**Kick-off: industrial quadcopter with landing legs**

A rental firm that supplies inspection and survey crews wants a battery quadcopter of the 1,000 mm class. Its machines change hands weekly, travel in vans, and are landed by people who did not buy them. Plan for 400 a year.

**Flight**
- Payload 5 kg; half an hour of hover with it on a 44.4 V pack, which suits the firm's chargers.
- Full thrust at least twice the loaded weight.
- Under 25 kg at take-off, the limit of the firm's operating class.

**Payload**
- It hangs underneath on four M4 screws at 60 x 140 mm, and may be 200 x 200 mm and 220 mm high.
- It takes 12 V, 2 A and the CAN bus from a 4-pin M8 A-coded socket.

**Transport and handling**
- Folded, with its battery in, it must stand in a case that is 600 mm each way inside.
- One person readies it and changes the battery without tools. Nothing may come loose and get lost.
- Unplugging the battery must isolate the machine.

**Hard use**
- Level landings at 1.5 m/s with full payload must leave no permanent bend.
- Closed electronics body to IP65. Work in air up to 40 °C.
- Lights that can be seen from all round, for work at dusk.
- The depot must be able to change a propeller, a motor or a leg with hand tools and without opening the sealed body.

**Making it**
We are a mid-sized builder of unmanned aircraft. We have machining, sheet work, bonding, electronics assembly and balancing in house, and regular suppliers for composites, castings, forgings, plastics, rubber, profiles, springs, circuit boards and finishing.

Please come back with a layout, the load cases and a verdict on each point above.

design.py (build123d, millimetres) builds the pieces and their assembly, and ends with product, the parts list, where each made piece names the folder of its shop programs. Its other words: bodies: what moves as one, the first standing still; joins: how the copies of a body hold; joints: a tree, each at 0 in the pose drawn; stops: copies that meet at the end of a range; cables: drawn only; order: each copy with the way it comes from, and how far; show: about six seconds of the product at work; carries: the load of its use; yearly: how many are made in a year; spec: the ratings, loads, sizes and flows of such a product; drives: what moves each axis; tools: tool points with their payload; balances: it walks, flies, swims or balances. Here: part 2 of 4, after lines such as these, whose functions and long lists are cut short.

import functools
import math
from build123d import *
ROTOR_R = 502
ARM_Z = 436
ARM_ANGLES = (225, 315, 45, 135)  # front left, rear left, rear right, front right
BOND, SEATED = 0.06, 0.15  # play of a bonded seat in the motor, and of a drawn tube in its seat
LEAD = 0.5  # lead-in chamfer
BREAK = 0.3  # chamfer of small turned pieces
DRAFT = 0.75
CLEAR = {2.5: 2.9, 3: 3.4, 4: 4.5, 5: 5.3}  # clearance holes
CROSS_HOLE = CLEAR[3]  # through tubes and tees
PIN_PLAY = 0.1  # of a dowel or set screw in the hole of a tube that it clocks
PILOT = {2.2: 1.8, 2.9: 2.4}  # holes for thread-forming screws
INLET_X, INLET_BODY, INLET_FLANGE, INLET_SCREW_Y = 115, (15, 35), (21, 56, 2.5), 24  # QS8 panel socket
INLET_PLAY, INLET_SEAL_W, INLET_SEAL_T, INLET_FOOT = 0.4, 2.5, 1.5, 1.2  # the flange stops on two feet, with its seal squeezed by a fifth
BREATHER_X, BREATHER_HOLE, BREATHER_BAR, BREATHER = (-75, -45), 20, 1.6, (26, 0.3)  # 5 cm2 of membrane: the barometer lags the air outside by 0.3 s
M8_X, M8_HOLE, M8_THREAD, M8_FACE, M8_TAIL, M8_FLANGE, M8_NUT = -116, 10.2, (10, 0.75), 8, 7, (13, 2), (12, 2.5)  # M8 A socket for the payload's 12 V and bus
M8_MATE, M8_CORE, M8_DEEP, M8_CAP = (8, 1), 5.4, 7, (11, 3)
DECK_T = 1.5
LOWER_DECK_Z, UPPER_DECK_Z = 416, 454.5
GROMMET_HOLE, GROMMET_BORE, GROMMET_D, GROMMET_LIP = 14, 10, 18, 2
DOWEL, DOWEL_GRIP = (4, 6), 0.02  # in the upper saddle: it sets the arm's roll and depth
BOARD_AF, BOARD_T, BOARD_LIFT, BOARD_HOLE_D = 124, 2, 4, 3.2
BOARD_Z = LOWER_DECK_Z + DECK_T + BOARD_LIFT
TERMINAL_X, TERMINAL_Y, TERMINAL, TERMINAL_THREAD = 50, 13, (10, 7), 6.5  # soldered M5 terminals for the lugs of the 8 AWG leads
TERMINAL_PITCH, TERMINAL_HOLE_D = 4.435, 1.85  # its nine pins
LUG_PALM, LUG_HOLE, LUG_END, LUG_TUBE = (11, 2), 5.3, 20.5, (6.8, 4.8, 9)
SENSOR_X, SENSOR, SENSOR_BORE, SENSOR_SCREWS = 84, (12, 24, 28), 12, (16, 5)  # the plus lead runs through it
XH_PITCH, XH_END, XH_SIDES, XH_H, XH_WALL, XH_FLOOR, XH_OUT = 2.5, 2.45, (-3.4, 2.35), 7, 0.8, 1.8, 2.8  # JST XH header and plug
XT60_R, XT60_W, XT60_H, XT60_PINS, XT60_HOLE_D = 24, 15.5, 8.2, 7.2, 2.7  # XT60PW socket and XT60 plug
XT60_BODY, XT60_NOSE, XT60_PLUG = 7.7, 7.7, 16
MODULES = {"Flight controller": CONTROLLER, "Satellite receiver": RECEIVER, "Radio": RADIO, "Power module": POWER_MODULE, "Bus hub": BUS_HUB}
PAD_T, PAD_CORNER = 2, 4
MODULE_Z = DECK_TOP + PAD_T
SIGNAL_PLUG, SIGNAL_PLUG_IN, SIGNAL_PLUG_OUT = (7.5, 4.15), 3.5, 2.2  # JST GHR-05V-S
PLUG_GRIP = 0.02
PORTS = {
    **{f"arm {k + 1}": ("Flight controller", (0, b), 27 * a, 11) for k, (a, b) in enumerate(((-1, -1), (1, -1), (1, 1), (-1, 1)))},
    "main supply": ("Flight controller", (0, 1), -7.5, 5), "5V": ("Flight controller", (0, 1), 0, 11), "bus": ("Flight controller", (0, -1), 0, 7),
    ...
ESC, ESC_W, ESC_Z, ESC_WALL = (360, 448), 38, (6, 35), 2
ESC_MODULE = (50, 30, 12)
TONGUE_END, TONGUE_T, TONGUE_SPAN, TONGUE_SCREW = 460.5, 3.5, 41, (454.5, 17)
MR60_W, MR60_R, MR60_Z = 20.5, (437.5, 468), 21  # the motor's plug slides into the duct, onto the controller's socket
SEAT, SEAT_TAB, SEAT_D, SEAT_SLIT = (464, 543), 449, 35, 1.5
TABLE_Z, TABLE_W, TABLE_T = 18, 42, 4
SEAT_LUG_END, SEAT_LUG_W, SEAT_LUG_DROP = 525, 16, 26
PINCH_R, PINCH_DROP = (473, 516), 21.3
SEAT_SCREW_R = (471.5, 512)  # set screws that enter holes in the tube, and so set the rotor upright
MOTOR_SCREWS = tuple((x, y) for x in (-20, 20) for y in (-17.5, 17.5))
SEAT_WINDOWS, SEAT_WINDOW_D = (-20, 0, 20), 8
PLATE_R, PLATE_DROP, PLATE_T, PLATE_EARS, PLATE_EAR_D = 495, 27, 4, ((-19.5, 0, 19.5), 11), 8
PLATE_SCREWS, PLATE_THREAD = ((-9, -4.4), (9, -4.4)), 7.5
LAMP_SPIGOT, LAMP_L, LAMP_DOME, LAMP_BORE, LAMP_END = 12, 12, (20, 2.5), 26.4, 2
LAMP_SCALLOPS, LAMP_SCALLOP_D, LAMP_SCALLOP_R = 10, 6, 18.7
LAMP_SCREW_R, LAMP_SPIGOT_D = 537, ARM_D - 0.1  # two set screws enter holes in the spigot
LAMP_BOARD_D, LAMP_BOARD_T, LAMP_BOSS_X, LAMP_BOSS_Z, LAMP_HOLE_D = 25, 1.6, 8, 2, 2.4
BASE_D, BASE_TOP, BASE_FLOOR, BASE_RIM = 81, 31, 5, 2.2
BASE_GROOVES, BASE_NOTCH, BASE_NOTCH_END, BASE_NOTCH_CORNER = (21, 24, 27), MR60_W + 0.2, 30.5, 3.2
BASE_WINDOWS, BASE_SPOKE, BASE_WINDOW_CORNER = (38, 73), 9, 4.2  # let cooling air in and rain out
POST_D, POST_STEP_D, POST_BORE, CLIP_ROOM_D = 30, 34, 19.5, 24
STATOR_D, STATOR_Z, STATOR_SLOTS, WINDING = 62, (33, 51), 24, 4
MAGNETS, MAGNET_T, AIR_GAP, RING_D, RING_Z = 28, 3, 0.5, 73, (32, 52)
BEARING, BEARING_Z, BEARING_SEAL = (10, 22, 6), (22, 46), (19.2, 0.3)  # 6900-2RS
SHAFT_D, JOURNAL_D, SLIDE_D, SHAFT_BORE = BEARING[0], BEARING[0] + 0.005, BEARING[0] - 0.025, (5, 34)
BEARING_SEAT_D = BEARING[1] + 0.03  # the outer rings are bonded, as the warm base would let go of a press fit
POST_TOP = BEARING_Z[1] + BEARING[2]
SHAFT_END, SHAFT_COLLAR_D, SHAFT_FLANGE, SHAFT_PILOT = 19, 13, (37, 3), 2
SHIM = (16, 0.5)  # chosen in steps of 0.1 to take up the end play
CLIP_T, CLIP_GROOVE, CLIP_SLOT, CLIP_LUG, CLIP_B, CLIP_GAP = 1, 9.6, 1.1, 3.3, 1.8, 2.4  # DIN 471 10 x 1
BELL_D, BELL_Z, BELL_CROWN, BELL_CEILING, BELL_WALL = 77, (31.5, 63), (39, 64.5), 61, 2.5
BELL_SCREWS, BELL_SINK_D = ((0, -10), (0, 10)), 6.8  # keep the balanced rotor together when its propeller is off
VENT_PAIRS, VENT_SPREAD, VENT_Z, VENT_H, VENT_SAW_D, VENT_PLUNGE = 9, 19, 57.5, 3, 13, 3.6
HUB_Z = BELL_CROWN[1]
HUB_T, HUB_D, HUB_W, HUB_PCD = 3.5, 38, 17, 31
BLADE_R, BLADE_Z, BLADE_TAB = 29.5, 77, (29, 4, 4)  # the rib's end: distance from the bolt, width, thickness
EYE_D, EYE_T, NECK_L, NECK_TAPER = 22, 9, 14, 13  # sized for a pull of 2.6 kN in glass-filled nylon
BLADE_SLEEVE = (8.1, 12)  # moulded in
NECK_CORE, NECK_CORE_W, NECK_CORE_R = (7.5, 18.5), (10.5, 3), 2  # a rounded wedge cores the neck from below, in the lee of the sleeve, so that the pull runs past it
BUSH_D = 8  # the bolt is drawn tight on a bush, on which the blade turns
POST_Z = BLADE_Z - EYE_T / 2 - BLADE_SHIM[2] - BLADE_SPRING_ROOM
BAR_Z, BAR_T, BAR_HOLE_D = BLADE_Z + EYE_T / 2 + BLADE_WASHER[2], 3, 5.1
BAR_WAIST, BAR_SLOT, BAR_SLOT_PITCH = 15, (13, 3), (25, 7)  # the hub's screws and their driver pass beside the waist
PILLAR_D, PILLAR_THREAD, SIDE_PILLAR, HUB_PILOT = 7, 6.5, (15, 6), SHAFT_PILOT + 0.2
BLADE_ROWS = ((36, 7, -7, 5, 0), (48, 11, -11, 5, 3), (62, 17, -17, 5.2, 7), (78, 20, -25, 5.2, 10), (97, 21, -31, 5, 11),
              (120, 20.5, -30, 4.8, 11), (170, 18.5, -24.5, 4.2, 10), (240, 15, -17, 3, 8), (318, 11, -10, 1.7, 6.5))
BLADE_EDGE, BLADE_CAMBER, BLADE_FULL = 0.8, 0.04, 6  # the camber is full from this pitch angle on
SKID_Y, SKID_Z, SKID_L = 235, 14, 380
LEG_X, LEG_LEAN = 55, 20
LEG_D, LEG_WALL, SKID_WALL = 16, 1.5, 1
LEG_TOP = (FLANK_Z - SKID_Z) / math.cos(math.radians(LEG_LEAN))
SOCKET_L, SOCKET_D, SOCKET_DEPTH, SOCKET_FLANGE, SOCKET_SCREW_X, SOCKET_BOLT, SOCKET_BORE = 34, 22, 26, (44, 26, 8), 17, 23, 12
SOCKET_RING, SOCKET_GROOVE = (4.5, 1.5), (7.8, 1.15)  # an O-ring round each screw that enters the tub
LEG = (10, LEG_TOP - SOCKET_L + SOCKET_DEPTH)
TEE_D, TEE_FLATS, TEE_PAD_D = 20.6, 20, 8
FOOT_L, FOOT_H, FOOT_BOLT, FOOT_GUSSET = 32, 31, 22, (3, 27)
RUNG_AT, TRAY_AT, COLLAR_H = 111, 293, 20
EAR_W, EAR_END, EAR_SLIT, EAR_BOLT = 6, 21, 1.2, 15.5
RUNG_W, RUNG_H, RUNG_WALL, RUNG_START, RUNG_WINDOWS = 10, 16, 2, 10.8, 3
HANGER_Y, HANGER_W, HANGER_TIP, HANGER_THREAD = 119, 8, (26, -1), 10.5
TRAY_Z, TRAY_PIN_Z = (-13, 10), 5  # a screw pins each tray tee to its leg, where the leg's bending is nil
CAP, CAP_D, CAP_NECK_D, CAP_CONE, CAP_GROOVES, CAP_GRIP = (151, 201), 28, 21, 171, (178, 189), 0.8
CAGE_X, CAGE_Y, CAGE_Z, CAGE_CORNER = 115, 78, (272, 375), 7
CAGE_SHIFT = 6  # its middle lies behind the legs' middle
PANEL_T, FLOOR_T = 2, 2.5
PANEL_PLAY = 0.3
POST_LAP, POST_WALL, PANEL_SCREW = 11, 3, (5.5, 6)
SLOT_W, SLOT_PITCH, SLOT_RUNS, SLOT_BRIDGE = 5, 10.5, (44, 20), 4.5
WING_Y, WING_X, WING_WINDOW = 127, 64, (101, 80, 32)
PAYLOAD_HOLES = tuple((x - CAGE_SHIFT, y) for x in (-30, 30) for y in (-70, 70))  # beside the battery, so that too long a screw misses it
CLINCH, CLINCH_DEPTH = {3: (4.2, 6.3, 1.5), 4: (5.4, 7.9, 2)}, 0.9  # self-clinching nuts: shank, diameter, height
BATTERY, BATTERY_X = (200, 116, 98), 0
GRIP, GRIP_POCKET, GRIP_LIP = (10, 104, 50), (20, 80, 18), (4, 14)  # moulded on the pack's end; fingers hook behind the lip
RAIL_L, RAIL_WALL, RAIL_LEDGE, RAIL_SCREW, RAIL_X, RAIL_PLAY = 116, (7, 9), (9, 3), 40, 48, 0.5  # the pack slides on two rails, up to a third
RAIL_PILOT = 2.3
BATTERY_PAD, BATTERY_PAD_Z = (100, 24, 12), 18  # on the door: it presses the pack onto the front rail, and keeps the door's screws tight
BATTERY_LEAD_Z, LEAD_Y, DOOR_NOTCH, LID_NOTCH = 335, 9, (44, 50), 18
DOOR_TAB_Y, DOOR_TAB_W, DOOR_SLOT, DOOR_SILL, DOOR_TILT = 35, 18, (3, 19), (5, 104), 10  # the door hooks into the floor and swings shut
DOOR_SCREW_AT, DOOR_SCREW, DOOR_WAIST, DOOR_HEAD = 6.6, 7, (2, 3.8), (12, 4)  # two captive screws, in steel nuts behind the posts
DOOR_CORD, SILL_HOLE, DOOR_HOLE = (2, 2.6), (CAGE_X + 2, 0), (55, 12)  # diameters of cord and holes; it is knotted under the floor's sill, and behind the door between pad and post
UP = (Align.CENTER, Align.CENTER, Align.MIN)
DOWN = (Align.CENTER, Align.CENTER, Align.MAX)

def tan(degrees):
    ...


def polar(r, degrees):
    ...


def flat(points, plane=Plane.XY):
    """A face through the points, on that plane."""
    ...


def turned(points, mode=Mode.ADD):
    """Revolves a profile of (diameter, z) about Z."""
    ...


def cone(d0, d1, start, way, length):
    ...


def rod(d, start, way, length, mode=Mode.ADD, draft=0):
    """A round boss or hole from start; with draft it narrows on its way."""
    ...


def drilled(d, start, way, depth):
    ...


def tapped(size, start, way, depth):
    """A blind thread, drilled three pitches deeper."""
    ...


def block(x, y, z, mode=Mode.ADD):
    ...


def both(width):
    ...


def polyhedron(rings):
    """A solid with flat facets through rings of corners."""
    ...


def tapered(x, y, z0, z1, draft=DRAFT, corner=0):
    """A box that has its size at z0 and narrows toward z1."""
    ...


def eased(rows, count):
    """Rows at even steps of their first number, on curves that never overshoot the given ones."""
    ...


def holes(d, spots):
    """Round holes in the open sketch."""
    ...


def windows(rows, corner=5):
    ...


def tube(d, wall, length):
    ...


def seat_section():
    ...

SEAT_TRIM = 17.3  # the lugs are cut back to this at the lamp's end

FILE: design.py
def make_motor_seat():
    under = TABLE_Z - TABLE_T
    with BuildPart() as seat:
        extrude(Plane.YZ.offset(SEAT_TAB - ROTOR_R) * seat_section(), amount=SEAT[1] - SEAT_TAB)
        block((SEAT_TAB - ROTOR_R, SEAT[1] - ROTOR_R), both(SEAT_SLIT), (-PLATE_DROP, 0), Mode.SUBTRACT)
        block((SEAT_TAB - ROTOR_R, SEAT[0] - ROTOR_R), both(TABLE_W), (-PLATE_DROP, under), Mode.SUBTRACT)
        block((SEAT_LUG_END - ROTOR_R, SEAT[1] - ROTOR_R), both(TABLE_W), (-PLATE_DROP, -SEAT_TRIM), Mode.SUBTRACT)
        for s in (-1, 1):
            for x in SEAT_WINDOWS:
                drilled(SEAT_WINDOW_D, (x, s * MOTOR_SCREWS[-1][1], under), (0, 0, -1), 2 * SEAT_D)
            drilled(3, (TONGUE_SCREW[0] - ROTOR_R, s * TONGUE_SCREW[1], under), (0, 0, 1), TABLE_T)
        for x, y in MOTOR_SCREWS:
            drilled(CLEAR[3], (x, y, under), (0, 0, 1), TABLE_T)
        for r in PINCH_R:
            drilled(CLEAR[4], (r - ROTOR_R, 0, -PINCH_DROP), (0, 1, 0), SEAT_LUG_W)
            drilled(4, (r - ROTOR_R, 0, -PINCH_DROP), (0, -1, 0), SEAT_LUG_W)
        for x, y in PLATE_SCREWS:
            tapped(3, (PLATE_R - ROTOR_R + x, y, -PLATE_DROP), (0, 0, 1), PLATE_THREAD)
        for r, size in ((LAMP_SCREW_R, 2.5), *((r, 3) for r in SEAT_SCREW_R)):
            drilled(size, (r - ROTOR_R, -SEAT_D, 0), (0, 1, 0), 2 * SEAT_D)
    return seat.part


PLATE_HOLES = tuple((x, s * PLATE_EARS[1]) for x in PLATE_EARS[0] for s in (-1, 1))


def make_accessory_plate():
    with BuildPart() as plate:
        with BuildSketch() as outline:
            Rectangle(2 * PLATE_EARS[0][-1] + 3, 2 * PLATE_EARS[1] + 1)
            with Locations(*PLATE_HOLES):
                Circle(PLATE_EAR_D / 2)
            fillet([v for v in outline.vertices() if abs(v.X) < PLATE_EARS[0][-1] + 2], 4)
            holes(3, PLATE_HOLES)
            holes(CLEAR[3], PLATE_SCREWS)
        extrude(amount=PLATE_T)
    return plate.part


def make_lamp_lens():
    """Along z from the seat's end face."""
    spigot, slope = LAMP_SPIGOT_D, 2 * tan(1)
    inner = LAMP_L - LAMP_END
    with BuildPart() as lens:
        turned([(LAMP_BORE, -LAMP_SPIGOT), (spigot - slope * LAMP_SPIGOT - 0.6, -LAMP_SPIGOT), (spigot - slope * LAMP_SPIGOT, 1 - LAMP_SPIGOT), (spigot, 0), (SEAT_D, 0),
                (SEAT_D - slope * LAMP_L, LAMP_L - 2), (SEAT_D - 4, LAMP_L), (LAMP_DOME[0], LAMP_L), (LAMP_DOME[0] - 3, LAMP_L + LAMP_DOME[1]), (0, LAMP_L + LAMP_DOME[1]),
                (0, inner + LAMP_DOME[1]), (LAMP_DOME[0] - 6, inner + LAMP_DOME[1]), (LAMP_DOME[0] - 3, inner), (LAMP_BORE - slope * (LAMP_SPIGOT + inner), inner)])
        for k in range(LAMP_SCALLOPS):
            rod(LAMP_SCALLOP_D, (*polar(LAMP_SCALLOP_R, (k + 0.5) * 360 / LAMP_SCALLOPS), 3), (0, 0, 1), LAMP_L, Mode.SUBTRACT, draft=-1)
        for x in (-LAMP_BOSS_X, LAMP_BOSS_X):
            rod(4.4, (x, 0, LAMP_BOSS_Z), (0, 0, 1), LAMP_L - LAMP_BOSS_Z + 1, draft=-1)
            drilled(PILOT[2.2], (x, 0, LAMP_BOSS_Z), (0, 0, 1), 7.5)
        drilled(CLEAR[2.5], (-SEAT_D, 0, LAMP_SCREW_R - SEAT[1]), (1, 0, 0), 2 * SEAT_D)
    return lens.part


def make_lamp_board():
    with BuildPart() as board:
        with BuildSketch():
            Circle(LAMP_BOARD_D / 2)
            holes(LAMP_HOLE_D, [(-LAMP_BOSS_X, 0), (LAMP_BOSS_X, 0)])
        extrude(amount=LAMP_BOARD_T)
    return board.part


BASE_GROOVE = (1, 0.3)


def base_windows():
    """Between the spokes that carry the motor's screws; the sector under the plug stays shut."""
    x, y = MOTOR_SCREWS[-1]
    with BuildSketch() as sectors:
        Circle(BASE_WINDOWS[1] / 2)
        Circle(BASE_WINDOWS[0] / 2, mode=Mode.SUBTRACT)
        for s in (-1, 1):
            Rectangle(BASE_D, BASE_SPOKE, rotation=s * math.degrees(math.atan2(y, x)), mode=Mode.SUBTRACT)
        add(flat([(0, 0), (-2 * x, 2 * y), (-2 * x, -2 * y)]), mode=Mode.SUBTRACT)
        fillet(sectors.vertices(), BASE_WINDOW_CORNER)
    return sectors.sketch


def base_notch():
    """The seat of the motor's plug."""
    with BuildSketch() as notch:
        with Locations((-BASE_NOTCH_END, 0)):
            RectangleRounded(BASE_NOTCH, BASE_NOTCH, BASE_NOTCH_CORNER, align=(Align.MAX, Align.CENTER))
    return notch.sketch


def make_motor_base():
    floor, bore, width = TABLE_Z + BASE_FLOOR, BEARING_SEAT_D, BEARING[2]
    rim = BASE_D - 2 * BASE_RIM
    with BuildPart() as base:
        turned([(CLIP_ROOM_D, TABLE_Z), (BASE_D - 2, TABLE_Z), (BASE_D, TABLE_Z + 1), (BASE_D, BASE_TOP - 1), (BASE_D - 2, BASE_TOP), (rim, BASE_TOP), (rim, floor),
                (POST_STEP_D, floor), (POST_STEP_D, STATOR_Z[0]), (POST_D, STATOR_Z[0]), (POST_D, POST_TOP - LEAD), (POST_D - 2 * LEAD, POST_TOP),
                (bore + 2 * LEAD, POST_TOP), (bore, POST_TOP - LEAD), (bore, BEARING_Z[1]), (POST_BORE, BEARING_Z[1]), (POST_BORE, BEARING_Z[0] + width),
                (bore, BEARING_Z[0] + width), (bore, BEARING_Z[0]), (CLIP_ROOM_D, BEARING_Z[0] - 1)])
        for z in BASE_GROOVES:
            turned([(d, z + h) for d, h in ((BASE_D, 0), (BASE_D, BASE_GROOVE[0]), (BASE_D - 2 * BASE_GROOVE[1], BASE_GROOVE[0]), (BASE_D - 2 * BASE_GROOVE[1], 0))], Mode.SUBTRACT)
        extrude(Plane.XY.offset(MR60_Z) * base_notch(), amount=BASE_TOP - MR60_Z, mode=Mode.SUBTRACT)
        extrude(Plane.XY.offset(TABLE_Z) * base_windows(), amount=BASE_FLOOR, mode=Mode.SUBTRACT)
        for x, y in MOTOR_SCREWS:
            drilled(3, (x, y, TABLE_Z), (0, 0, 1), BASE_FLOOR)
    return base.part


HUB_SCREWS = tuple(polar(HUB_PCD / 2, 45 + 90 * k) for k in range(4))
CLIP_Z = BEARING_Z[0] - SHIM[1] - CLIP_T


def shaft_profile():
    flange, top, groove = BELL_CEILING - SHAFT_FLANGE[1], HUB_Z + SHAFT_PILOT, CLIP_Z + CLIP_T
    return [(SLIDE_D - 2 * LEAD, SHAFT_END), (SLIDE_D, SHAFT_END + LEAD), (SLIDE_D, groove - CLIP_SLOT), (CLIP_GROOVE, groove - CLIP_SLOT), (CLIP_GROOVE, groove), (SLIDE_D, groove),
            (SLIDE_D, BEARING_Z[1] - LEAD), (JOURNAL_D, BEARING_Z[1]), (JOURNAL_D, POST_TOP), (SHAFT_COLLAR_D, POST_TOP), (SHAFT_COLLAR_D, flange),
            (SHAFT_FLANGE[0], flange), (SHAFT_FLANGE[0], BELL_CEILING), (SHAFT_D - 0.03, BELL_CEILING), (SHAFT_D - 0.03, top - LEAD), (SHAFT_D - 0.03 - 2 * LEAD, top)]


def make_rotor_shaft():
    with BuildPart() as shaft:
        turned([(0, SHAFT_END), *shaft_profile(), (0, HUB_Z + SHAFT_PILOT)])
        drilled(SHAFT_BORE[0], (0, 0, SHAFT_END), (0, 0, 1), SHAFT_BORE[1])
        for x, y in HUB_SCREWS + BELL_SCREWS:
            drilled(3, (x, y, BELL_CEILING), (0, 0, -1), SHAFT_FLANGE[1])
    return shaft.part


def make_bell():
    low, high = BELL_Z
    seat, inner = RING_D + BOND, BELL_D - 2 * BELL_WALL
    with BuildPart() as bell:
        turned([(seat + 2 * LEAD, low), (BELL_D, low), (BELL_D, high - 1), (BELL_D - 2, high), BELL_CROWN, (SHAFT_D, HUB_Z), (SHAFT_D, BELL_CEILING), (inner, BELL_CEILING),
                (inner, RING_Z[1]), (seat, RING_Z[1]), (seat, low + LEAD)])
        for start in both(VENT_SPREAD):
            with Locations((0, 0, VENT_Z)), PolarLocations((BELL_D + VENT_SAW_D) / 2 - VENT_PLUNGE, VENT_PAIRS, start):
                Cylinder(VENT_SAW_D / 2, VENT_H, align=UP, mode=Mode.SUBTRACT)
        for x, y in HUB_SCREWS + BELL_SCREWS:
            drilled(CLEAR[3], (x, y, BELL_CEILING), (0, 0, 1), HUB_Z - BELL_CEILING)
        for x, y in BELL_SCREWS:
            add(cone(BELL_SINK_D, CLEAR[3], (x, y, HUB_Z), (0, 0, -1), (BELL_SINK_D - CLEAR[3]) / 2), mode=Mode.SUBTRACT)
    return bell.part


# ================================================================ propeller; the blades lie along x
def hub_outline():
    with BuildSketch() as outline:
        Circle(HUB_D / 2)
        SlotCenterToCenter(2 * BLADE_R, HUB_W)
        fillet([v for v in outline.vertices() if abs(v.X) < HUB_D / 2 and abs(v.Y) > 1], 6)
    return outline.sketch


def hub_posts():
    with BuildSketch() as posts:
        with GridLocations(2 * BLADE_R, 0, 2, 1):
            Circle(HUB_W / 2)
        with GridLocations(SIDE_PILLAR[0] + BLADE_R, 0, 2, 1):
            SlotCenterToCenter(BLADE_R - SIDE_PILLAR[0], SIDE_PILLAR[1])
        fillet([v for v in posts.vertices() if SIDE_PILLAR[0] + 1 < abs(v.X) < BLADE_R - 1], 3.2)
    return posts.sketch


def make_prop_hub():
    with BuildPart() as hub:
        extrude(hub_outline(), amount=HUB_T)
        extrude(hub_posts(), amount=POST_Z - HUB_Z)
        Cylinder(PILLAR_D / 2, BAR_Z - HUB_Z, align=UP)
        with GridLocations(2 * SIDE_PILLAR[0], 0, 2, 1):
            Cylinder(SIDE_PILLAR[1] / 2, BAR_Z - HUB_Z, align=UP)
        drilled(SHAFT_D, (0, 0, 0), (0, 0, 1), HUB_PILOT)
        tapped(3, (0, 0, BAR_Z - HUB_Z), (0, 0, -1), PILLAR_THREAD)
        for x, y in HUB_SCREWS:
            drilled(CLEAR[3], (x, y, 0), (0, 0, 1), HUB_T)
        for x in (-BLADE_R, BLADE_R):
            drilled(5, (x, 0, 0), (0, 0, 1), POST_Z - HUB_Z)
    return hub.part


def make_hub_bar():
    with BuildPart() as bar:
        with BuildSketch() as outline:
            Rectangle(2 * BLADE_R, BAR_WAIST)
            with GridLocations(2 * BLADE_R, 0, 2, 1):
                Circle(HUB_W / 2)
            fillet([v for v in outline.vertices() if abs(v.X) < BLADE_R and abs(v.Y) > 1], 6)
            with GridLocations(*BAR_SLOT_PITCH, 2, 2):
                SlotOverall(*BAR_SLOT, mode=Mode.SUBTRACT)
            holes(BAR_HOLE_D, [(-BLADE_R, 0), (BLADE_R, 0)])
            holes(CLEAR[3], [(0, 0)])
        extrude(amount=BAR_T)
    return bar.part


def make_blade_bush():
    with BuildPart() as bush:
        Cylinder(BUSH_D / 2, BAR_Z - POST_Z, align=UP)
        chamfer(bush.edges().group_by(Axis.Z)[-1], BREAK)
        drilled(BAR_HOLE_D, (0, 0, 0), (0, 0, 1), BAR_Z - POST_Z)
    return bush.part


def make_blade_sleeve():
    return make_ring(*BLADE_SLEEVE, EYE_T)


def blade_root():
    """The eye and its neck, which runs out in a rib."""
    (x, y), (end, width, thick) = polar(EYE_D / 2, 90 - NECK_TAPER), BLADE_TAB
    neck = y - (NECK_L - x) * tan(NECK_TAPER)
    side = [(-EYE_D, EYE_T / 2), (NECK_L - 3, EYE_T / 2), (end, thick / 2)]
    with BuildPart() as root:
        with BuildSketch():
            with BuildLine():
                ThreePointArc((x, y), (-EYE_D / 2, 0), (x, -y))
                Polyline((x, -y), (NECK_L, -neck), (end, -width / 2), (end, width / 2), (NECK_L, neck), (x, y))
            make_face()
        extrude(amount=EYE_T / 2, both=True, taper=DRAFT)
        extrude(flat(side + [(u, -v) for u, v in side[::-1]], Plane.XZ), amount=EYE_D, both=True, mode=Mode.INTERSECT)
    return root.part


def blade_stations():
    return [(r - BLADE_R, *rest) for r, *rest in eased(BLADE_ROWS, 24)]


def blade_arch(chord, angle):
    """How far the section's middle stands above its edges."""
    return BLADE_CAMBER * chord * min(angle / BLADE_FULL, 1)


def blade(hand):
    """A blade along +x from its bolt; hand 1 turns counter-clockwise, with its leading edge at +y."""
    wires = []
    for x, front, back, thick, angle in blade_stations():
        points = []
        for k in range(-8, 9):
            u = 1 - math.cos(math.pi * k / 16)  # share of the chord
            y = front + (back - front) * u
            half = (thick - BLADE_EDGE / 2) * 1.3 * math.sqrt(u) * (1 - u) + BLADE_EDGE / 2 * math.sqrt(u)
            points.append(Vector(x, hand * y, y * tan(angle) + blade_arch(front - back, angle) * (4 * u * (1 - u) - 1) + math.copysign(half, k)))
        tail = (points[0] + points[-1]) / 2 - Vector(0, hand * BLADE_EDGE / 3, 0)  # a blunt trailing edge
        wires.append(Wire([Edge.make_spline(points, parameters=list(range(len(points)))), Edge.make_line(points[-1], tail), Edge.make_line(tail, points[0])]))
    with BuildPart() as part:
        add(Solid.make_loft(wires))
        add(blade_root())
        drilled(BLADE_SLEEVE[1], (0, 0, -EYE_T), (0, 0, 1), 2 * EYE_T)
        with BuildSketch() as core:  # its floor lies in the parting plane
            side = [(x, width / 2) for x, width in zip(NECK_CORE, NECK_CORE_W)]
            Polygon(*((x, -y) for x, y in side), *side[::-1], align=None)
            fillet(core.vertices(), NECK_CORE_R)
        extrude(amount=-EYE_T, taper=-DRAFT, mode=Mode.SUBTRACT)
    return part.part


def make_blade_ccw():
    return blade(1)


def make_blade_cw():
    return blade(-1)


# ================================================================ landing gear; z runs up the leg, x along the skid, -y outward
def make_leg_tube():
    with BuildPart() as part:
        add(tube(LEG_D, LEG_WALL, LEG[1] - LEG[0]))
        for at in (FOOT_BOLT, LEG_TOP - SOCKET_BOLT):
            drilled(CROSS_HOLE, (at - LEG[0], -LEG_D, 0), (0, 1, 0), 2 * LEG_D)
        drilled(3 + PIN_PLAY, (TRAY_AT + TRAY_PIN_Z - LEG[0], 0, -LEG_D), (0, 0, 1), 2 * LEG_D)
    return part.part


def make_skid_tube():
    with BuildPart() as part:
        add(tube(LEG_D, SKID_WALL, SKID_L))
        for x in (-LEG_X, LEG_X):
            drilled(CROSS_HOLE, (SKID_L / 2 + x, -LEG_D, 0), (0, 1, 0), 2 * LEG_D)
    return part.part


SOCKET_UP = (0, -math.sin(math.radians(LEG_LEAN)), math.cos(math.radians(LEG_LEAN)))  # upright, as a leg sees it


def make_leg_socket():
    """Its origin is where the leg's axis meets the tub."""
    length, width, depth = SOCKET_FLANGE
    with BuildPart() as socket:
        with BuildSketch(Plane.XY.offset(-depth)):
            RectangleRounded(length, width, 9)
        extrude(amount=2 * depth)
        split(bisect_by=Plane((0, 0, 0), z_dir=SOCKET_UP), keep=Keep.BOTTOM)
        with BuildSketch(Plane.XY.offset(-SOCKET_L)):
            Circle(SOCKET_D / 2)
            Rectangle(SOCKET_D, TEE_FLATS, mode=Mode.INTERSECT)
        extrude(amount=SOCKET_L - depth)
        seat = LEG_D + SEATED
        turned([(0, -SOCKET_L), (seat + 2 * LEAD, -SOCKET_L), (seat, LEAD - SOCKET_L), (seat, SOCKET_DEPTH - SOCKET_L), (SOCKET_BORE, SOCKET_DEPTH - SOCKET_L), (SOCKET_BORE, depth), (0, depth)], Mode.SUBTRACT)
        drilled(CROSS_HOLE, (0, -SOCKET_D, -SOCKET_BOLT), (0, 1, 0), 2 * SOCKET_D)
        for x in (-SOCKET_SCREW_X, SOCKET_SCREW_X):
            drilled(4, (x, 0, 0), -Vector(SOCKET_UP), 2 * depth)
            drilled(SOCKET_GROOVE[0], (x, 0, 0), -Vector(SOCKET_UP), SOCKET_GROOVE[1])
    return socket.part


def seat_core(d0, d1, start, way, length):
    """A bore with a lead-in at its far end."""
    return cone(d0, d1, start, way, length - LEAD) + cone(d1, d1 + 2 * LEAD, Vector(start) + Vector(way) * (length - LEAD), way, LEAD)


def tee_core(start, way, length):
    """A moulded tube seat that opens from start."""
    return seat_core(LEG_D + SEATED, LEG_D + SEATED + 2 * length * tan(0.5), start, way, length)


def make_foot_tee():
    with BuildPart() as tee:
        rod(TEE_D, (-FOOT_L / 2, 0, 0), (1, 0, 0), FOOT_L)
        rod(TEE_D - 0.2, (0, 0, 0), (0, 0, 1), FOOT_H)
        gusset = [(FOOT_L / 2 - 1, TEE_D / 2 - 1), (TEE_D / 2 - 1, FOOT_GUSSET[1])]
        extrude(flat(gusset + [(-x, z) for x, z in gusset[::-1]], Plane.XZ), amount=FOOT_GUSSET[0] / 2, both=True)
        for z in (0, FOOT_BOLT):
            for s in (-1, 1):
                rod(TEE_PAD_D, (0, s * TEE_FLATS / 2, z), (0, -s, 0), 3, draft=-5)
                rod(TEE_PAD_D - 1.4, (0, s * TEE_FLATS / 2, z), (0, s, 0), 1, Mode.SUBTRACT, draft=-5)
        add([tee_core((0, 0, 0), (s, 0, 0), FOOT_L / 2) for s in (-1, 1)], mode=Mode.SUBTRACT)
        add(tee_core((0, 0, LEG[0]), (0, 0, 1), FOOT_H - LEG[0]), mode=Mode.SUBTRACT)
        for z in (0, FOOT_BOLT):
            drilled(CROSS_HOLE, (0, -TEE_D, z), (0, 1, 0), 2 * TEE_D)
    return tee.part


def collar_core(way):
    return seat_core(LEG_D, LEG_D + COLLAR_H * tan(0.5), (0, 0, 0), way, COLLAR_H / 2)


def make_rung_tee():
    """A slit collar with its ears toward +x."""
    with BuildPart() as part:
        Cylinder(TEE_D / 2, COLLAR_H)
        along = Plane((0, 0, 0), (0, 1, 0), (1, 0, 0))
        add(along * tapered(both(EAR_W + 0.2), both(RUNG_H), LEG_D / 2 - 1, EAR_END, draft=0.6))
        add(along * tapered(both(EAR_SLIT + 0.3), both(COLLAR_H + 2), EAR_END, LEG_D / 2 - 1, draft=0.6), mode=Mode.SUBTRACT)
        add([collar_core((0, 0, s)) for s in (-1, 1)], mode=Mode.SUBTRACT)
        drilled(CROSS_HOLE, (EAR_BOLT, -EAR_W, 0), (0, 1, 0), 2 * EAR_W)
    return part.part


# where the hanger meets the cage's floor, as the tray tee sees it
HANGER = Vector(0, SKID_Y - HANGER_Y, CAGE_Z[0] - SKID_Z).rotate(Axis.X, LEG_LEAN) - Vector(0, 0, TRAY_AT)


def tray_section(hand):
    """The extruded section of both tray tees: collar, ear for the rung, and hanger."""
    with BuildSketch() as section:
        Circle(TEE_D / 2)
        with Locations((-hand * (TEE_FLATS + TEE_D) / 2, 0)):
            Rectangle(TEE_D, TEE_D, mode=Mode.SUBTRACT)
        with Locations((hand * EAR_END / 2, 0)):
            Rectangle(EAR_END, EAR_W)
        Rectangle(HANGER_W, HANGER_TIP[0], align=(Align.CENTER, Align.MIN))
        fillet([v for v in section.vertices() if abs(v.X) == HANGER_W / 2 and 0 < v.Y < TEE_D / 2], 2)
        Circle((LEG_D + SEATED) / 2, mode=Mode.SUBTRACT)
    return section.sketch


def hanger_cuts():
    """Two lines in y and z, from the collar outward: the hanger's foot, which lies on the cage's floor, and its back."""
    tip, high = HANGER_TIP
    foot = lambda z: (HANGER.Y + (z - HANGER.Z) / tan(LEG_LEAN), z)
    return (foot(TRAY_Z[0]), (tip, HANGER.Z + (tip - HANGER.Y) * tan(LEG_LEAN))), ((TEE_D / 2 + 3, TRAY_Z[1]), (tip, high))


def tray_tee(hand):
    """Its ear points to +x for hand 1."""
    with BuildPart() as tee:
        extrude(Plane.XY.offset(TRAY_Z[0]) * tray_section(hand), amount=TRAY_Z[1] - TRAY_Z[0])
        for start, end in hanger_cuts():
            extrude(flat([start, end, (end[0], start[1])], Plane.YZ), amount=HANGER_W, both=True, mode=Mode.SUBTRACT)
        for z in ((TRAY_Z[0], -RUNG_H / 2), (RUNG_H / 2, TRAY_Z[1])):
            block(sorted((hand * TEE_D / 2, hand * EAR_END)), both(EAR_W), z, Mode.SUBTRACT)
        drilled(CROSS_HOLE, (hand * EAR_BOLT, -EAR_W, 0), (0, 1, 0), 2 * EAR_W)
        drilled(3, (0, 0, TRAY_PIN_Z), (hand, 0, 0), EAR_END)
        drilled(3 + PIN_PLAY, (0, 0, TRAY_PIN_Z), (-hand, 0, 0), TEE_D)
        tapped(4, HANGER, SOCKET_UP, HANGER_THREAD)
    return tee.part


def make_tray_tee_a():
    return tray_tee(1)


def make_tray_tee_b():
    return tray_tee(-1)


RUNG_L = 2 * (LEG_X - RUNG_START)


def make_rung():
    fork = LEG_X - EAR_END - 0.3
    pitch = (2 * fork - RUNG_WALL) / RUNG_WINDOWS
    with BuildPart() as rung:
        for z in both(RUNG_H):
            add(tapered(both(RUNG_L), both(RUNG_W), 0, z, draft=0.6))
        for z in both(RUNG_H):
            for s in (-1, 1):
                add(tapered(sorted((s * fork, s * LEG_X)), both(EAR_W + 0.2), 0, z, draft=-0.6), mode=Mode.SUBTRACT)
            for k in range(RUNG_WINDOWS):
                x = (k - (RUNG_WINDOWS - 1) / 2) * pitch
                add(tapered([x + v for v in both(pitch - RUNG_WALL)], both(RUNG_W - 2 * RUNG_WALL), 0, z, draft=-0.6, corner=2), mode=Mode.SUBTRACT)
        for x in (EAR_BOLT - LEG_X, LEG_X - EAR_BOLT):
            drilled(CROSS_HOLE, (x, -RUNG_W, 0), (0, 1, 0), 2 * RUNG_W)
    return rung.part


CAP_DEPTH = SKID_L / 2 - CAP[0]


def make_skid_cap():
    """Along z from its mouth."""
    length, bore = CAP[1] - CAP[0], LEG_D - CAP_GRIP
    with BuildPart() as cap:
        turned([(0, 0), (CAP_NECK_D, 0), (CAP_D, CAP_CONE - CAP[0]), (CAP_D, length), (0, length)])
        fillet(cap.edges().group_by(Axis.Z)[-1], 6)
        for x in CAP_GROOVES:
            with Locations((0, 0, x - CAP[0])):
                Torus(CAP_D / 2 + 0.2, 1, mode=Mode.SUBTRACT)
        drilled(bore, (0, 0, 0), (0, 0, 1), CAP_DEPTH)
        drilled(bore - 4, (0, 0, 0), (0, 0, 1), length - 6)
    return cap.part


# ================================================================ battery cage
CAGE_H = CAGE_Z[1] - CAGE_Z[0]
POST_X, POST_Y = CAGE_X - CAGE_CORNER, CAGE_Y - CAGE_CORNER
POST_SCREWS = tuple((a * POST_X, b * POST_Y) for a in (-1, 1) for b in (-1, 1))
PANEL_SCREW_Z = (PANEL_SCREW[1], CAGE_H - PANEL_SCREW[1])
POST_THREAD = 7.5

def slot_pattern(x, y, avoid=()):
    """Centre lines of the slanted slots in that field, long and short in turn. avoid: boxes (x0, x1, y0, y1) that stay shut."""
    r, slots = SLOT_W / 2, []
    for row in range(-20, 21):
        cx, cy = (sum(v) / 2 + w for v, w in zip((x, y), polar(row * SLOT_PITCH, 135)))
        point = lambda t: (round(cx + t / math.sqrt(2), 1), round(cy + t / math.sqrt(2), 1))
        span = lambda x0, x1, y0, y1, k: (math.sqrt(2) * max(x0 + k - cx, y0 + k - cy), math.sqrt(2) * min(x1 - k - cx, y1 - k - cy))
        first, last = span(*x, *y, r)
        t = -300 + 29 * (row % 3)
        for k in range(20):
            run = SLOT_RUNS[k % 2]
            parts = [(max(t + r, first), min(t + run - r, last))]
            for lo, hi in (span(*box, -r) for box in avoid):
                if lo < hi:
                    parts = [p for a, b in parts for p in ((a, min(b, lo)), (max(a, hi), b))]
            slots += [(point(a), point(b)) for a, b in parts if b - a > 4]
            t += run + SLOT_BRIDGE
    return slots


def cut_slots(slots):
    """Slots in the open sketch."""
    add([Pos((a[0] + b[0]) / 2, (a[1] + b[1]) / 2) * SlotCenterToCenter(math.dist(a, b), SLOT_W, rotation=45, mode=Mode.PRIVATE) for a, b in slots], mode=Mode.SUBTRACT)


def wall_screws(half):
    return [(s * (half - PANEL_SCREW[0]), z) for s in (-1, 1) for z in PANEL_SCREW_Z]


def wall_slots(half):
    avoid = [(x - 4.5, x + 4.5, z - 4.5, z + 4.5) for x, z in wall_screws(half)]
    return slot_pattern(both(2 * half - 12), (6, CAGE_H - 7), avoid)


def cage_wall(half):
    with BuildPart() as wall:
        with BuildSketch():
            with Locations((0, CAGE_H / 2)):
                Rectangle(2 * (half - PANEL_PLAY), CAGE_H - 2 * PANEL_PLAY)
            holes(CLEAR[3], wall_screws(half))
            cut_slots(wall_slots(half))
        extrude(amount=PANEL_T)
    return wall.part


def make_cage_side():
    return cage_wall(POST_X)


def make_cage_front():
    return cage_wall(POST_Y)


DOOR_SCREWS = tuple((s * (POST_Y - DOOR_SCREW_AT), CAGE_H / 2) for s in (-1, 1))


def make_cage_door():
    notch = (*both(DOOR_NOTCH[0] + 10), CAGE_H - DOOR_NOTCH[1] - 5, CAGE_H)
    with BuildPart() as door:
        with BuildSketch():
            with Locations((0, CAGE_H / 2)):
                Rectangle(2 * (POST_Y - PANEL_PLAY), CAGE_H - 2 * PANEL_PLAY)
            with GridLocations(2 * DOOR_TAB_Y, 0, 2, 1):
                RectangleRounded(DOOR_TAB_W, 2 * FLOOR_T, 1)
            windows([(0, CAGE_H, DOOR_NOTCH[0], 2 * DOOR_NOTCH[1])], 8)  # for the battery's leads
            holes(3, DOOR_SCREWS)  # tapped, so that the screws stay in it
            holes(DOOR_CORD[1], [DOOR_HOLE])
            cut_slots(slot_pattern(both(2 * POST_Y - 26), (BATTERY_PAD_Z + BATTERY_PAD[1] / 2, CAGE_H - 7), [notch]))
        extrude(amount=PANEL_T)
    return door.part


def cage_outline(wings=False):
    wing = [(x - CAGE_SHIFT, y) for x, y in ((WING_X + 26, CAGE_Y), (WING_X, WING_Y), (-WING_X, WING_Y), (-WING_X - 26, CAGE_Y)) if wings]
    half = [(CAGE_X, POST_Y), (POST_X, CAGE_Y), *wing, (-POST_X, CAGE_Y), (-CAGE_X, POST_Y)]
    return half + [(x, -y) for x, y in half[::-1]]


HANGER_SCREWS = tuple((a * LEG_X - CAGE_SHIFT, b * HANGER_Y) for a in (-1, 1) for b in (-1, 1))
# The rails' inner faces, in the cage's frame: left, right and front
RAILS = [*(Pos(RAIL_X - CAGE_SHIFT, s * (BATTERY[1] / 2 + RAIL_PLAY)) * Rot(0, 0, 90 - 90 * s) for s in (-1, 1)), Pos(BATTERY_X - BATTERY[0] / 2 - CAGE_SHIFT, 0) * Rot(0, 0, 90)]
RAIL_HOLES = tuple((x, RAIL_WALL[0] / 2) for x in (-RAIL_SCREW, RAIL_SCREW))
RAIL_SCREWS = tuple(tuple((rail * Pos(*hole)).position)[:2] for rail in RAILS for hole in RAIL_HOLES)
DOOR_SLOT_X = CAGE_X + 0.1 - DOOR_SLOT[0] / 2


def lid_slots():
    return slot_pattern(both(2 * POST_X - 32), both(2 * POST_Y - 26))


def floor_slots():
    return slot_pattern(both(2 * POST_X - 16), both(BATTERY[1] - 18))


def make_cage_lid():
    with BuildPart() as lid:
        with BuildSketch():
            add(flat(cage_outline()))
            holes(CLEAR[3], POST_SCREWS)
            windows([(CAGE_X, 0, 2 * LID_NOTCH, DOOR_NOTCH[0])])  # for the battery's plug
            cut_slots(lid_slots())
        extrude(amount=PANEL_T)
    return lid.part


def make_cage_floor():
    with BuildPart() as floor:
        with BuildSketch() as outline:
            add(flat(cage_outline(wings=True)))
            fillet([v for v in outline.vertices() if abs(v.X) < POST_X - 1], 8)
            with Locations((CAGE_X, 0)):
                RectangleRounded(2 * DOOR_SILL[0], DOOR_SILL[1], 3)
            holes(CLEAR[3], POST_SCREWS + RAIL_SCREWS)
            holes(CLEAR[4], HANGER_SCREWS)
            holes(CLINCH[4][0], PAYLOAD_HOLES)
            holes(DOOR_CORD[1], [SILL_HOLE])
            windows([(DOOR_SLOT_X, s * DOOR_TAB_Y, *DOOR_SLOT) for s in (-1, 1)], 0.4)
            windows([(-CAGE_SHIFT, s * WING_WINDOW[0], *WING_WINDOW[1:]) for s in (-1, 1)], 8)
            cut_slots(floor_slots())
        extrude(amount=FLOOR_T)
    return floor.part


def post_outline():
    """The post's extruded section about its screw; +x and +y point outward."""
    seat = CAGE_CORNER - PANEL_T
    half = [(CAGE_CORNER, 0), (seat, 0), (seat, -POST_LAP), (seat - POST_WALL, -POST_LAP), (seat - POST_WALL, -3.2), (-1.4, -3.2)]
    return half + [(y, x) for x, y in half[::-1]]


def make_cage_post():
    seat = CAGE_CORNER - PANEL_T
    with BuildPart() as post:
        extrude(flat(post_outline()), amount=CAGE_H, dir=(0, 0, 1))
        tapped(3, (0, 0, 0), (0, 0, 1), POST_THREAD)
        tapped(3, (0, 0, CAGE_H), (0, 0, -1), POST_THREAD)
        for z in PANEL_SCREW_Z:
            drilled(3, (seat, -PANEL_SCREW[0], z), (-1, 0, 0), POST_WALL)
            drilled(3, (-PANEL_SCREW[0], seat, z), (0, -1, 0), POST_WALL)
        drilled(CLINCH[3][0], (seat, -DOOR_SCREW_AT, CAGE_H / 2), (-1, 0, 0), POST_WALL)
        drilled(CLINCH[3][0], (-DOOR_SCREW_AT, seat, CAGE_H / 2), (0, -1, 0), POST_WALL)
    return post.part


def rail_section():
    """The wall stands at +y of the pack's side, the ledge lies under the pack."""
    (wall, high), (ledge, low) = RAIL_WALL, RAIL_LEDGE
    return [(-ledge, 0), (wall, 0), (wall, high), (0, high), (0, low), (-ledge, low)]


def make_battery_rail():
    """Its ends are ramps."""
    end, high = RAIL_L / 2, RAIL_WALL[1]
    with BuildPart() as rail:
        extrude(flat(rail_section(), Plane.YZ), amount=end, both=True)
        extrude(flat([(-end, 0), (end, 0), (end - high, high), (high - end, high)], Plane.XZ), amount=RAIL_L, both=True, mode=Mode.INTERSECT)
        for x, y in RAIL_HOLES:
            drilled(RAIL_PILOT, (x, y, 0), (0, 0, 1), high)
    return rail.part


def pad(length, width, thickness):
    with BuildPart() as part:
        with BuildSketch():
            RectangleRounded(length, width, PAD_CORNER)
        extrude(amount=thickness)
    return part.part


MODULE_PAD = (34, 22)


def make_battery_pad():
    return pad(*BATTERY_PAD)


def make_damping_pad():
    return pad(*MODULE_PAD, PAD_T)


# ================================================================ bought parts
def hexagon(across):
    return flat([polar(across / math.sqrt(3), 60 * k) for k in range(6)])


HEADS = {  # diameter, height and key of each head
    "ISO4762": {2.5: (4.5, 2.5, 2), 3: (5.5, 3, 2.5), 4: (7, 4, 3)},
    "ISO7380": {2.5: (4.7, 1.4, 1.5), 3: (5.7, 1.65, 2), 4: (7.6, 2.2, 2.5), 5: (9.5, 2.75, 3)},
    "TAPPING": {2.2: (4.2, 1.83, 1.6), 2.9: (5.5, 2.41, 2)},
    "ISO4026": {2.5: (2.5, 0, 1.3), 3: (3, 0, 1.5)},
    "ISO10642": {3: (6.72, 0, 2)},
}


def make_screw(name):
    """A screw by its standard's name, such as ISO7380 M3x6."""
    kind, size = name.split()
    d, length = (float(v) for v in size.lstrip("M").split("x"))
    head, high, key = HEADS[kind][d]
    tip = [(0, -length), (0.2 * d, -length), (d, 0.8 * d - length)] if kind == "TAPPING" else [(0, -length), (0.76 * d, -length), (d, 0.12 * d - length)]
    crown = {"ISO4762": [(head, 0), (head, 0.9 * high), (0.9 * head, high)], "ISO4026": [], "ISO10642": [(head, 0)]}
    neck = (d, (d - head) / 2 if kind == "ISO10642" else 0)
    domed = [(head, 0), (head, 0.15 * high), (0.88 * head, 0.5 * high), (0.68 * head, 0.8 * high), (0.48 * head, high)]
    with BuildPart() as screw:
        turned([*tip, neck, *crown.get(kind, domed), (0, high)])
        if key:
            extrude(Pos(0, 0, high) * hexagon(key), amount=-0.38 * d, mode=Mode.SUBTRACT)
    return screw.part


def make_door_screw():
    (waist, free), (head, high) = DOOR_WAIST, DOOR_HEAD
    with BuildPart() as screw:
        turned([(0, -DOOR_SCREW), (2.3, -DOOR_SCREW), (3, BREAK - DOOR_SCREW), (3, -free), (waist, -free), (waist, 0), (head, 0), (head, high - BREAK), (head - 2 * BREAK, high), (0, high)])
    return screw.part


def make_dowel():
    with BuildPart() as pin:
        Cylinder(DOWEL[0] / 2, DOWEL[1], align=UP)
        chamfer(pin.edges().filter_by(GeomType.CIRCLE), 0.1 * DOWEL[0])
    return pin.part


def make_disc_spring(bore, d, thick, free):
    """Unloaded; it stands on its outer edge."""
    with BuildPart() as disc:
        turned([(d, 0), (d, thick), (bore, free), (bore, free - thick)])
    return disc.part


def make_lock_nut():
    with BuildPart() as nut:
        extrude(hexagon(5.5), amount=2.4)
        rod(5.2, (0, 0, 2.4), (0, 0, 1), 1.6, draft=14)
        drilled(3, (0, 0, 0), (0, 0, 1), 4)
    return nut.part


def make_ring(bore, d, height):
    with BuildPart() as ring:
        turned([(bore, 0), (d, 0), (d, height), (bore, height)])
    return ring.part


def make_o_ring(bore, cord):
    with BuildPart() as ring:
        Torus((bore + cord) / 2, cord / 2)
    return ring.part


def make_bearing_outer():
    """With its balls and seals."""
    (_, d, width), (seal, sunk) = BEARING, BEARING_SEAL
    with BuildPart() as ring:
        turned([(14.2, sunk), (seal, sunk), (seal, 0), (d, 0), (d, width), (seal, width), (seal, width - sunk), (14.2, width - sunk)])
    return ring.part


def make_clinch_nut(size):
    shank, d, high = CLINCH[size]
    with BuildPart() as nut:
        turned([(size, -CLINCH_DEPTH), (shank, -CLINCH_DEPTH), (shank, 0), (d, 0), (d, high), (size, high)])
    return nut.part


def make_grommet():
    with BuildPart() as grommet:
        with Locations((0, 0, GROMMET_LIP / 2), (0, 0, -DECK_T - GROMMET_LIP / 2)):
            Cylinder(GROMMET_D / 2, GROMMET_LIP)
        fillet(grommet.edges().filter_by(GeomType.CIRCLE), 0.4 * GROMMET_LIP)
        Cylinder(GROMMET_HOLE / 2, DECK_T, align=DOWN)
        drilled(GROMMET_BORE, (0, 0, GROMMET_LIP), (0, 0, -1), DECK_T + 2 * GROMMET_LIP)
    return grommet.part


def make_breather():
    with BuildPart() as patch:
        Cylinder(BREATHER[0] / 2, BREATHER[1], align=UP)
    return patch.part


def make_circlip():
    inner = CLIP_GROOVE / 2
    with BuildPart() as ring:
        with BuildSketch():
            with Locations((0, 0.2 * CLIP_B)):
                Circle(inner + 0.8 * CLIP_B)
            with Locations((0, -0.6 * inner)):
                Rectangle(CLIP_GAP + 6, inner + CLIP_LUG, align=(Align.CENTER, Align.MAX))
            Circle(inner + CLIP_LUG, mode=Mode.INTERSECT)
            Circle(inner, mode=Mode.SUBTRACT)
            Rectangle(CLIP_GAP, 3 * inner, align=(Align.CENTER, Align.MAX), mode=Mode.SUBTRACT)
            holes(1.5, [(s * (CLIP_GAP + 3) / 2, -6) for s in (-1, 1)])
        extrude(amount=CLIP_T)
    return ring.part


PHASE_Z, PHASE_PITCH, PHASE_TAIL = MR60_Z + XT60_H / 2, 3.7, (-29, -22)


def make_stator():
    with BuildPart() as stator:
        with BuildSketch(Plane.XY.offset(STATOR_Z[0])):  # the stack
            Circle(STATOR_D / 2)
            with PolarLocations(STATOR_D / 2 - 5, STATOR_SLOTS, 180 / STATOR_SLOTS):
                Rectangle(12, 1.4, mode=Mode.SUBTRACT)
            Circle((POST_D + BOND) / 2, mode=Mode.SUBTRACT)
        extrude(amount=STATOR_Z[1] - STATOR_Z[0])
        with BuildSketch(Plane.XY.offset(STATOR_Z[0] - WINDING)):  # a coil on each tooth
            with PolarLocations(STATOR_D / 2 - 6.2, STATOR_SLOTS):
                Rectangle(9, 3.9)
        extrude(amount=STATOR_Z[1] - STATOR_Z[0] + 2 * WINDING)
        block(PHASE_TAIL, both(3 * PHASE_PITCH + 1), (TABLE_Z + BASE_FLOOR + 0.4, STATOR_Z[0] - WINDING + 1))  # the three lead-outs
    return stator.part


def make_magnet_ring():
    inner = STATOR_D / 2 + AIR_GAP
    with BuildPart() as ring:
        with BuildSketch(Plane.XY.offset(RING_Z[0])):
            Circle(inner + MAGNET_T)
            with PolarLocations(inner, MAGNETS):
                Rectangle(3 * MAGNET_T, 1.2, mode=Mode.SUBTRACT)
            Circle(inner, mode=Mode.SUBTRACT)
        extrude(amount=RING_Z[1] - RING_Z[0])
        turned([(d, z) for d, z in zip((2 * (inner + MAGNET_T), RING_D, RING_D, 2 * (inner + MAGNET_T)), (RING_Z[0], *RING_Z, RING_Z[1]))])
    return ring.part


def make_module(length, width, height, corner=3):
    """A potted or boxed unit."""
    with BuildPart() as box:
        with BuildSketch():
            RectangleRounded(length, width, corner)
        extrude(amount=height)
        chamfer(box.edges().group_by(Axis.Z)[-1], min(1, corner / 2))
    return box.part


def port(name):
    """The mouth of a socket, with z pointing out of its unit."""
    unit, (a, b), offset, height = PORTS[name]
    x, y, length, width, _ = MODULES[unit]
    return Plane((x + (a * length / 2 or offset), y + (b * width / 2 or offset), MODULE_Z + height), (-b, a, 0), (a, b, 0))


def signal_face(less=0):
    """The keyed section of a signal plug."""
    w, h = (v / 2 - less for v in SIGNAL_PLUG)
    return flat([(-w, -h), (w, -h), (w, h - 1), (w - 1, h), (1 - w, h), (-w, h - 1)])


def make_signal_plug():
    with BuildPart() as plug:
        extrude(Pos(0, 0, -SIGNAL_PLUG_IN) * signal_face(), amount=SIGNAL_PLUG_IN + SIGNAL_PLUG_OUT)
        chamfer(plug.edges().group_by(Axis.Z)[0], BREAK)
    return plug.part


def make_avionics(unit, corner=3, fan=False):
    x, y, length, width, height = MODULES[unit]
    with BuildPart() as box:
        add(make_module(length, width, height, corner))
        for name in (name for name, (owner, *_) in PORTS.items() if owner == unit):
            extrude(Pos(-x, -y, -MODULE_Z) * port(name).location * signal_face(PLUG_GRIP), amount=-SIGNAL_PLUG_IN, mode=Mode.SUBTRACT)
        if fan:
            with Locations((0, 0, height)):
                Cylinder(13, 4, mode=Mode.SUBTRACT)
                Cylinder(5, 2, align=DOWN)
    return box.part


def xt60_face(less=0, width=XT60_W):
    """The keyed section of an XT60; the MR60 is wider."""
    w, h = width / 2 - less, XT60_H - less
    return flat([(-w, less), (w - 2.5, less), (w, less + 2.5), (w, h - 2.5), (w - 2.5, h), (-w, h)], Plane.YZ)


def make_xt60_socket():
    with BuildPart() as socket:
        block((-2, XT60_BODY), both(XT60_W), (0, XT60_H))
        extrude(Pos(XT60_BODY, 0, 0) * xt60_face(0.9), amount=XT60_NOSE, dir=(1, 0, 0))
        for y in both(XT60_PINS):
            rod(XT60_HOLE_D - 0.2, (0, y, 0), (0, 0, -1), BOARD_T + 1)
    return socket.part


def make_power_plug(width, length):
    with BuildPart() as plug:
        extrude(xt60_face(0, width), amount=length, dir=(1, 0, 0))
        extrude(xt60_face(0.9 + PLUG_GRIP, width), amount=XT60_NOSE + 0.2, dir=(1, 0, 0), mode=Mode.SUBTRACT)
    return plug.part


ESC_MODULE_R = sum(ESC) / 2


def make_speed_controller():
    """It hangs under the heat sink, with the socket for the motor at its outer end."""
    start = ESC_MODULE[0] / 2 - 3
    with BuildPart() as module:
        add(make_module(*ESC_MODULE, 1).mirror(Plane.XY))
        extrude(Pos(start, 0, MR60_Z - ESC_Z[1]) * xt60_face(0.9, MR60_W), amount=MR60_R[0] + XT60_NOSE - ESC_MODULE_R - start, dir=(1, 0, 0))
    return module.part


def xh_face(pins, less=0):
    """The section of a JST XH, about its row of pins; inside its wall, two corners are cut off as a key."""
    x, low, high = (pins - 1) * XH_PITCH / 2 + XH_END - less, XH_SIDES[0] + less, XH_SIDES[1] - less
    top = [(x, high - less), (x - less, high), (less - x, high), (-x, high - less)] if less else [(x, high), (-x, high)]
    return flat([(-x, low), (x, low), *top])


def make_xh_socket(pins):
    with BuildPart() as socket:
        extrude(xh_face(pins), amount=XH_H)
        extrude(Pos(0, 0, XH_FLOOR) * xh_face(pins, XH_WALL), amount=XH_H, mode=Mode.SUBTRACT)
    return socket.part


def make_xh_plug(pins):
    with BuildPart() as plug:
        extrude(Pos(0, 0, XH_FLOOR) * xh_face(pins, XH_WALL - PLUG_GRIP), amount=XH_H + XH_OUT - XH_FLOOR)
        chamfer(plug.edges().group_by(Axis.Z)[0], BREAK)
    return plug.part


def make_terminal():
    width, high = TERMINAL
    with BuildPart() as terminal:
        Box(width, width, high, align=UP)
        with GridLocations(TERMINAL_PITCH, TERMINAL_PITCH, 3, 3):
            Box(*[width - 2 * TERMINAL_PITCH] * 2, BOARD_T + 1, align=DOWN)
        drilled(5, (0, 0, high), (0, 0, -1), TERMINAL_THREAD)
    return terminal.part


def make_lug():
    """The lead leaves along +x."""
    (width, thick), (d, bore, length) = LUG_PALM, LUG_TUBE
    with BuildPart() as lug:
        with BuildSketch():
            Circle(width / 2)
            Rectangle(width / 2, width, align=(Align.MIN, Align.CENTER))
            Circle(LUG_HOLE / 2, mode=Mode.SUBTRACT)
        extrude(amount=thick)
        add(polyhedron([[(x, s * w / 2, z) for s, z in ((-1, 0), (1, 0), (1, h), (-1, h))] for x, w, h in ((width / 2, width, thick), (LUG_END - length, d, d))]))
        rod(d - 0.1, (LUG_END - length, 0, d / 2), (1, 0, 0), length)
        drilled(bore, (LUG_END, 0, d / 2), (-1, 0, 0), length)
    return lug.part


BOARD_TOP = BOARD_Z + BOARD_T
LUG_Z = BOARD_TOP + TERMINAL[1]
FEED_Z = LUG_Z + LUG_TUBE[0] / 2


def make_current_sensor():
    with BuildPart() as sensor:
        add(make_module(*SENSOR, 2))
        drilled(SENSOR_BORE, (-SENSOR[0], 0, FEED_Z - LOWER_DECK_Z - DECK_T), (1, 0, 0), 2 * SENSOR[0])
        for y in both(SENSOR_SCREWS[0]):
            drilled(3, (0, y, 0), (0, 0, 1), SENSOR_SCREWS[1])
    return sensor.part


def make_payload_socket():
    """Along z from its flange's seat, toward the plug."""
    d, (flange, thick), floor = M8_THREAD[0], M8_FLANGE, M8_FACE - M8_DEEP
    with BuildPart() as socket:
        turned([(0, -M8_TAIL), (d, -M8_TAIL), (d, -thick), (flange, -thick), (flange, 0), (d, 0), (d, M8_FACE - BREAK), (d - 2 * BREAK, M8_FACE),
                (M8_MATE[0], M8_FACE), (M8_MATE[0], floor), (M8_CORE, floor), (M8_CORE, M8_FACE - LEAD), (0, M8_FACE - LEAD)])
    return socket.part


def make_socket_nut():
    with BuildPart() as nut:
        extrude(hexagon(M8_NUT[0]), amount=M8_NUT[1])
        drilled(M8_THREAD[0], (0, 0, 0), (0, 0, 1), M8_NUT[1])
    return nut.part


def make_payload_cap():
    (d, high), depth, bore = M8_CAP, M8_DEEP - 2, M8_CORE + 0.4
    with BuildPart() as cap:
        turned([(0, 0), (bore, 0), (bore, -depth), (M8_MATE[0], -depth), (M8_MATE[0], 0), (d, 0), (d, high - LEAD), (d - 2 * LEAD, high), (0, high)])
    return cap.part


INLET_H, PLUG_L, PLUG_NOSE = 11, 22, 9


def make_inlet():
    with BuildPart() as inlet:
        with BuildSketch():
            RectangleRounded(*INLET_FLANGE[:2], 4)
        extrude(amount=-INLET_FLANGE[2])
        for y in (-INLET_SCREW_Y, INLET_SCREW_Y):
            rod(6.2, (0, y, 0), (0, 0, 1), INLET_FOOT)
            drilled(3.2, (0, y, INLET_FOOT), (0, 0, -1), INLET_FOOT + INLET_FLANGE[2])
        with BuildSketch():
            RectangleRounded(*INLET_BODY, 2)
        extrude(amount=INLET_H)
        with BuildSketch(Plane.XY.offset(-INLET_FLANGE[2])):
            RectangleRounded(INLET_BODY[0] - 3, INLET_BODY[1] - 3, 2)
        extrude(amount=PLUG_NOSE + 0.2, mode=Mode.SUBTRACT)
    return inlet.part


def make_battery_plug():
    with BuildPart() as plug:
        with BuildSketch():
            RectangleRounded(*INLET_BODY, 3)
        extrude(amount=-PLUG_L)
        with BuildSketch():
            RectangleRounded(INLET_BODY[0] - 3 + 2 * PLUG_GRIP, INLET_BODY[1] - 3 + 2 * PLUG_GRIP, 2)
        extrude(amount=PLUG_NOSE)
    return plug.part


def make_battery():
    (out, width, high), (deep, wide, mouth), (lip, hook) = GRIP, GRIP_POCKET, GRIP_LIP
    end, top = BATTERY[0] / 2 + out, high - 3
    with BuildPart() as pack:
        add(make_module(*BATTERY, 6))
        block((0, end), both(width), (0, high))
        block((end - deep, end), both(wide), (top - mouth, top), Mode.SUBTRACT)
        block((end - deep, end - lip), both(wide), (top - mouth - hook, top), Mode.SUBTRACT)
    return pack.part


# ================================================================ places
def at(origin, z=(0, 0, 1), x=None):
    """A place whose z points that way."""
    return Plane(origin, x_dir=x, z_dir=z).location


ARMS = [Pos(0, 0, ARM_Z) * Rot(0, 0, angle) for angle in ARM_ANGLES]
SIDES = [Rot(0, 0, angle) * Pos(0, -SKID_Y, SKID_Z) * Rot(-LEG_LEAN, 0, 0) for angle in (0, 180)]
OUT, IN, BELOW = (1, 0, 0), (-1, 0, 0), (0, 0, -1)
SPIN = (-1, 1, -1, 1)  # seen from above, 1 is counter-clockwise
PROP = Pos(ROTOR_R, 0, 0) * Rot(0, 0, 90)  # the blades stand square to the arm


def on_arms(*places):
    return [arm * place for arm in ARMS for place in places]


def on_sides(*places):
    return [side * place for side in SIDES for place in places]


def on_legs(place):
    return on_sides(*(Pos(x, 0, 0) * place for x in (-LEG_X, LEG_X)))


def on_blades(*places, spin=None):
    return [arm * PROP * Rot(0, 0, angle) * Pos(BLADE_R, 0, 0) * place for arm, way in zip(ARMS, SPIN) if spin in (None, way) for angle in (0, 180) for place in places]


def gear_bolts(side):
    """Heads (-1) or nuts (1) of the bolts through the tubes."""
    return on_sides(*(at((x, side * TEE_FLATS / 2, z), (0, side, 0)) for x in (-LEG_X, LEG_X) for z in (0, FOOT_BOLT, LEG_TOP - SOCKET_BOLT)))


def rung_bolts(side):
    return on_sides(*(at((s * (LEG_X - EAR_BOLT), side * RUNG_W / 2, z), (0, side, 0)) for z in (RUNG_AT, TRAY_AT) for s in (-1, 1)))


FLOOR_Z = CAGE_Z[0] - FLOOR_T
CAGE = Pos(CAGE_SHIFT, 0, CAGE_Z[0])
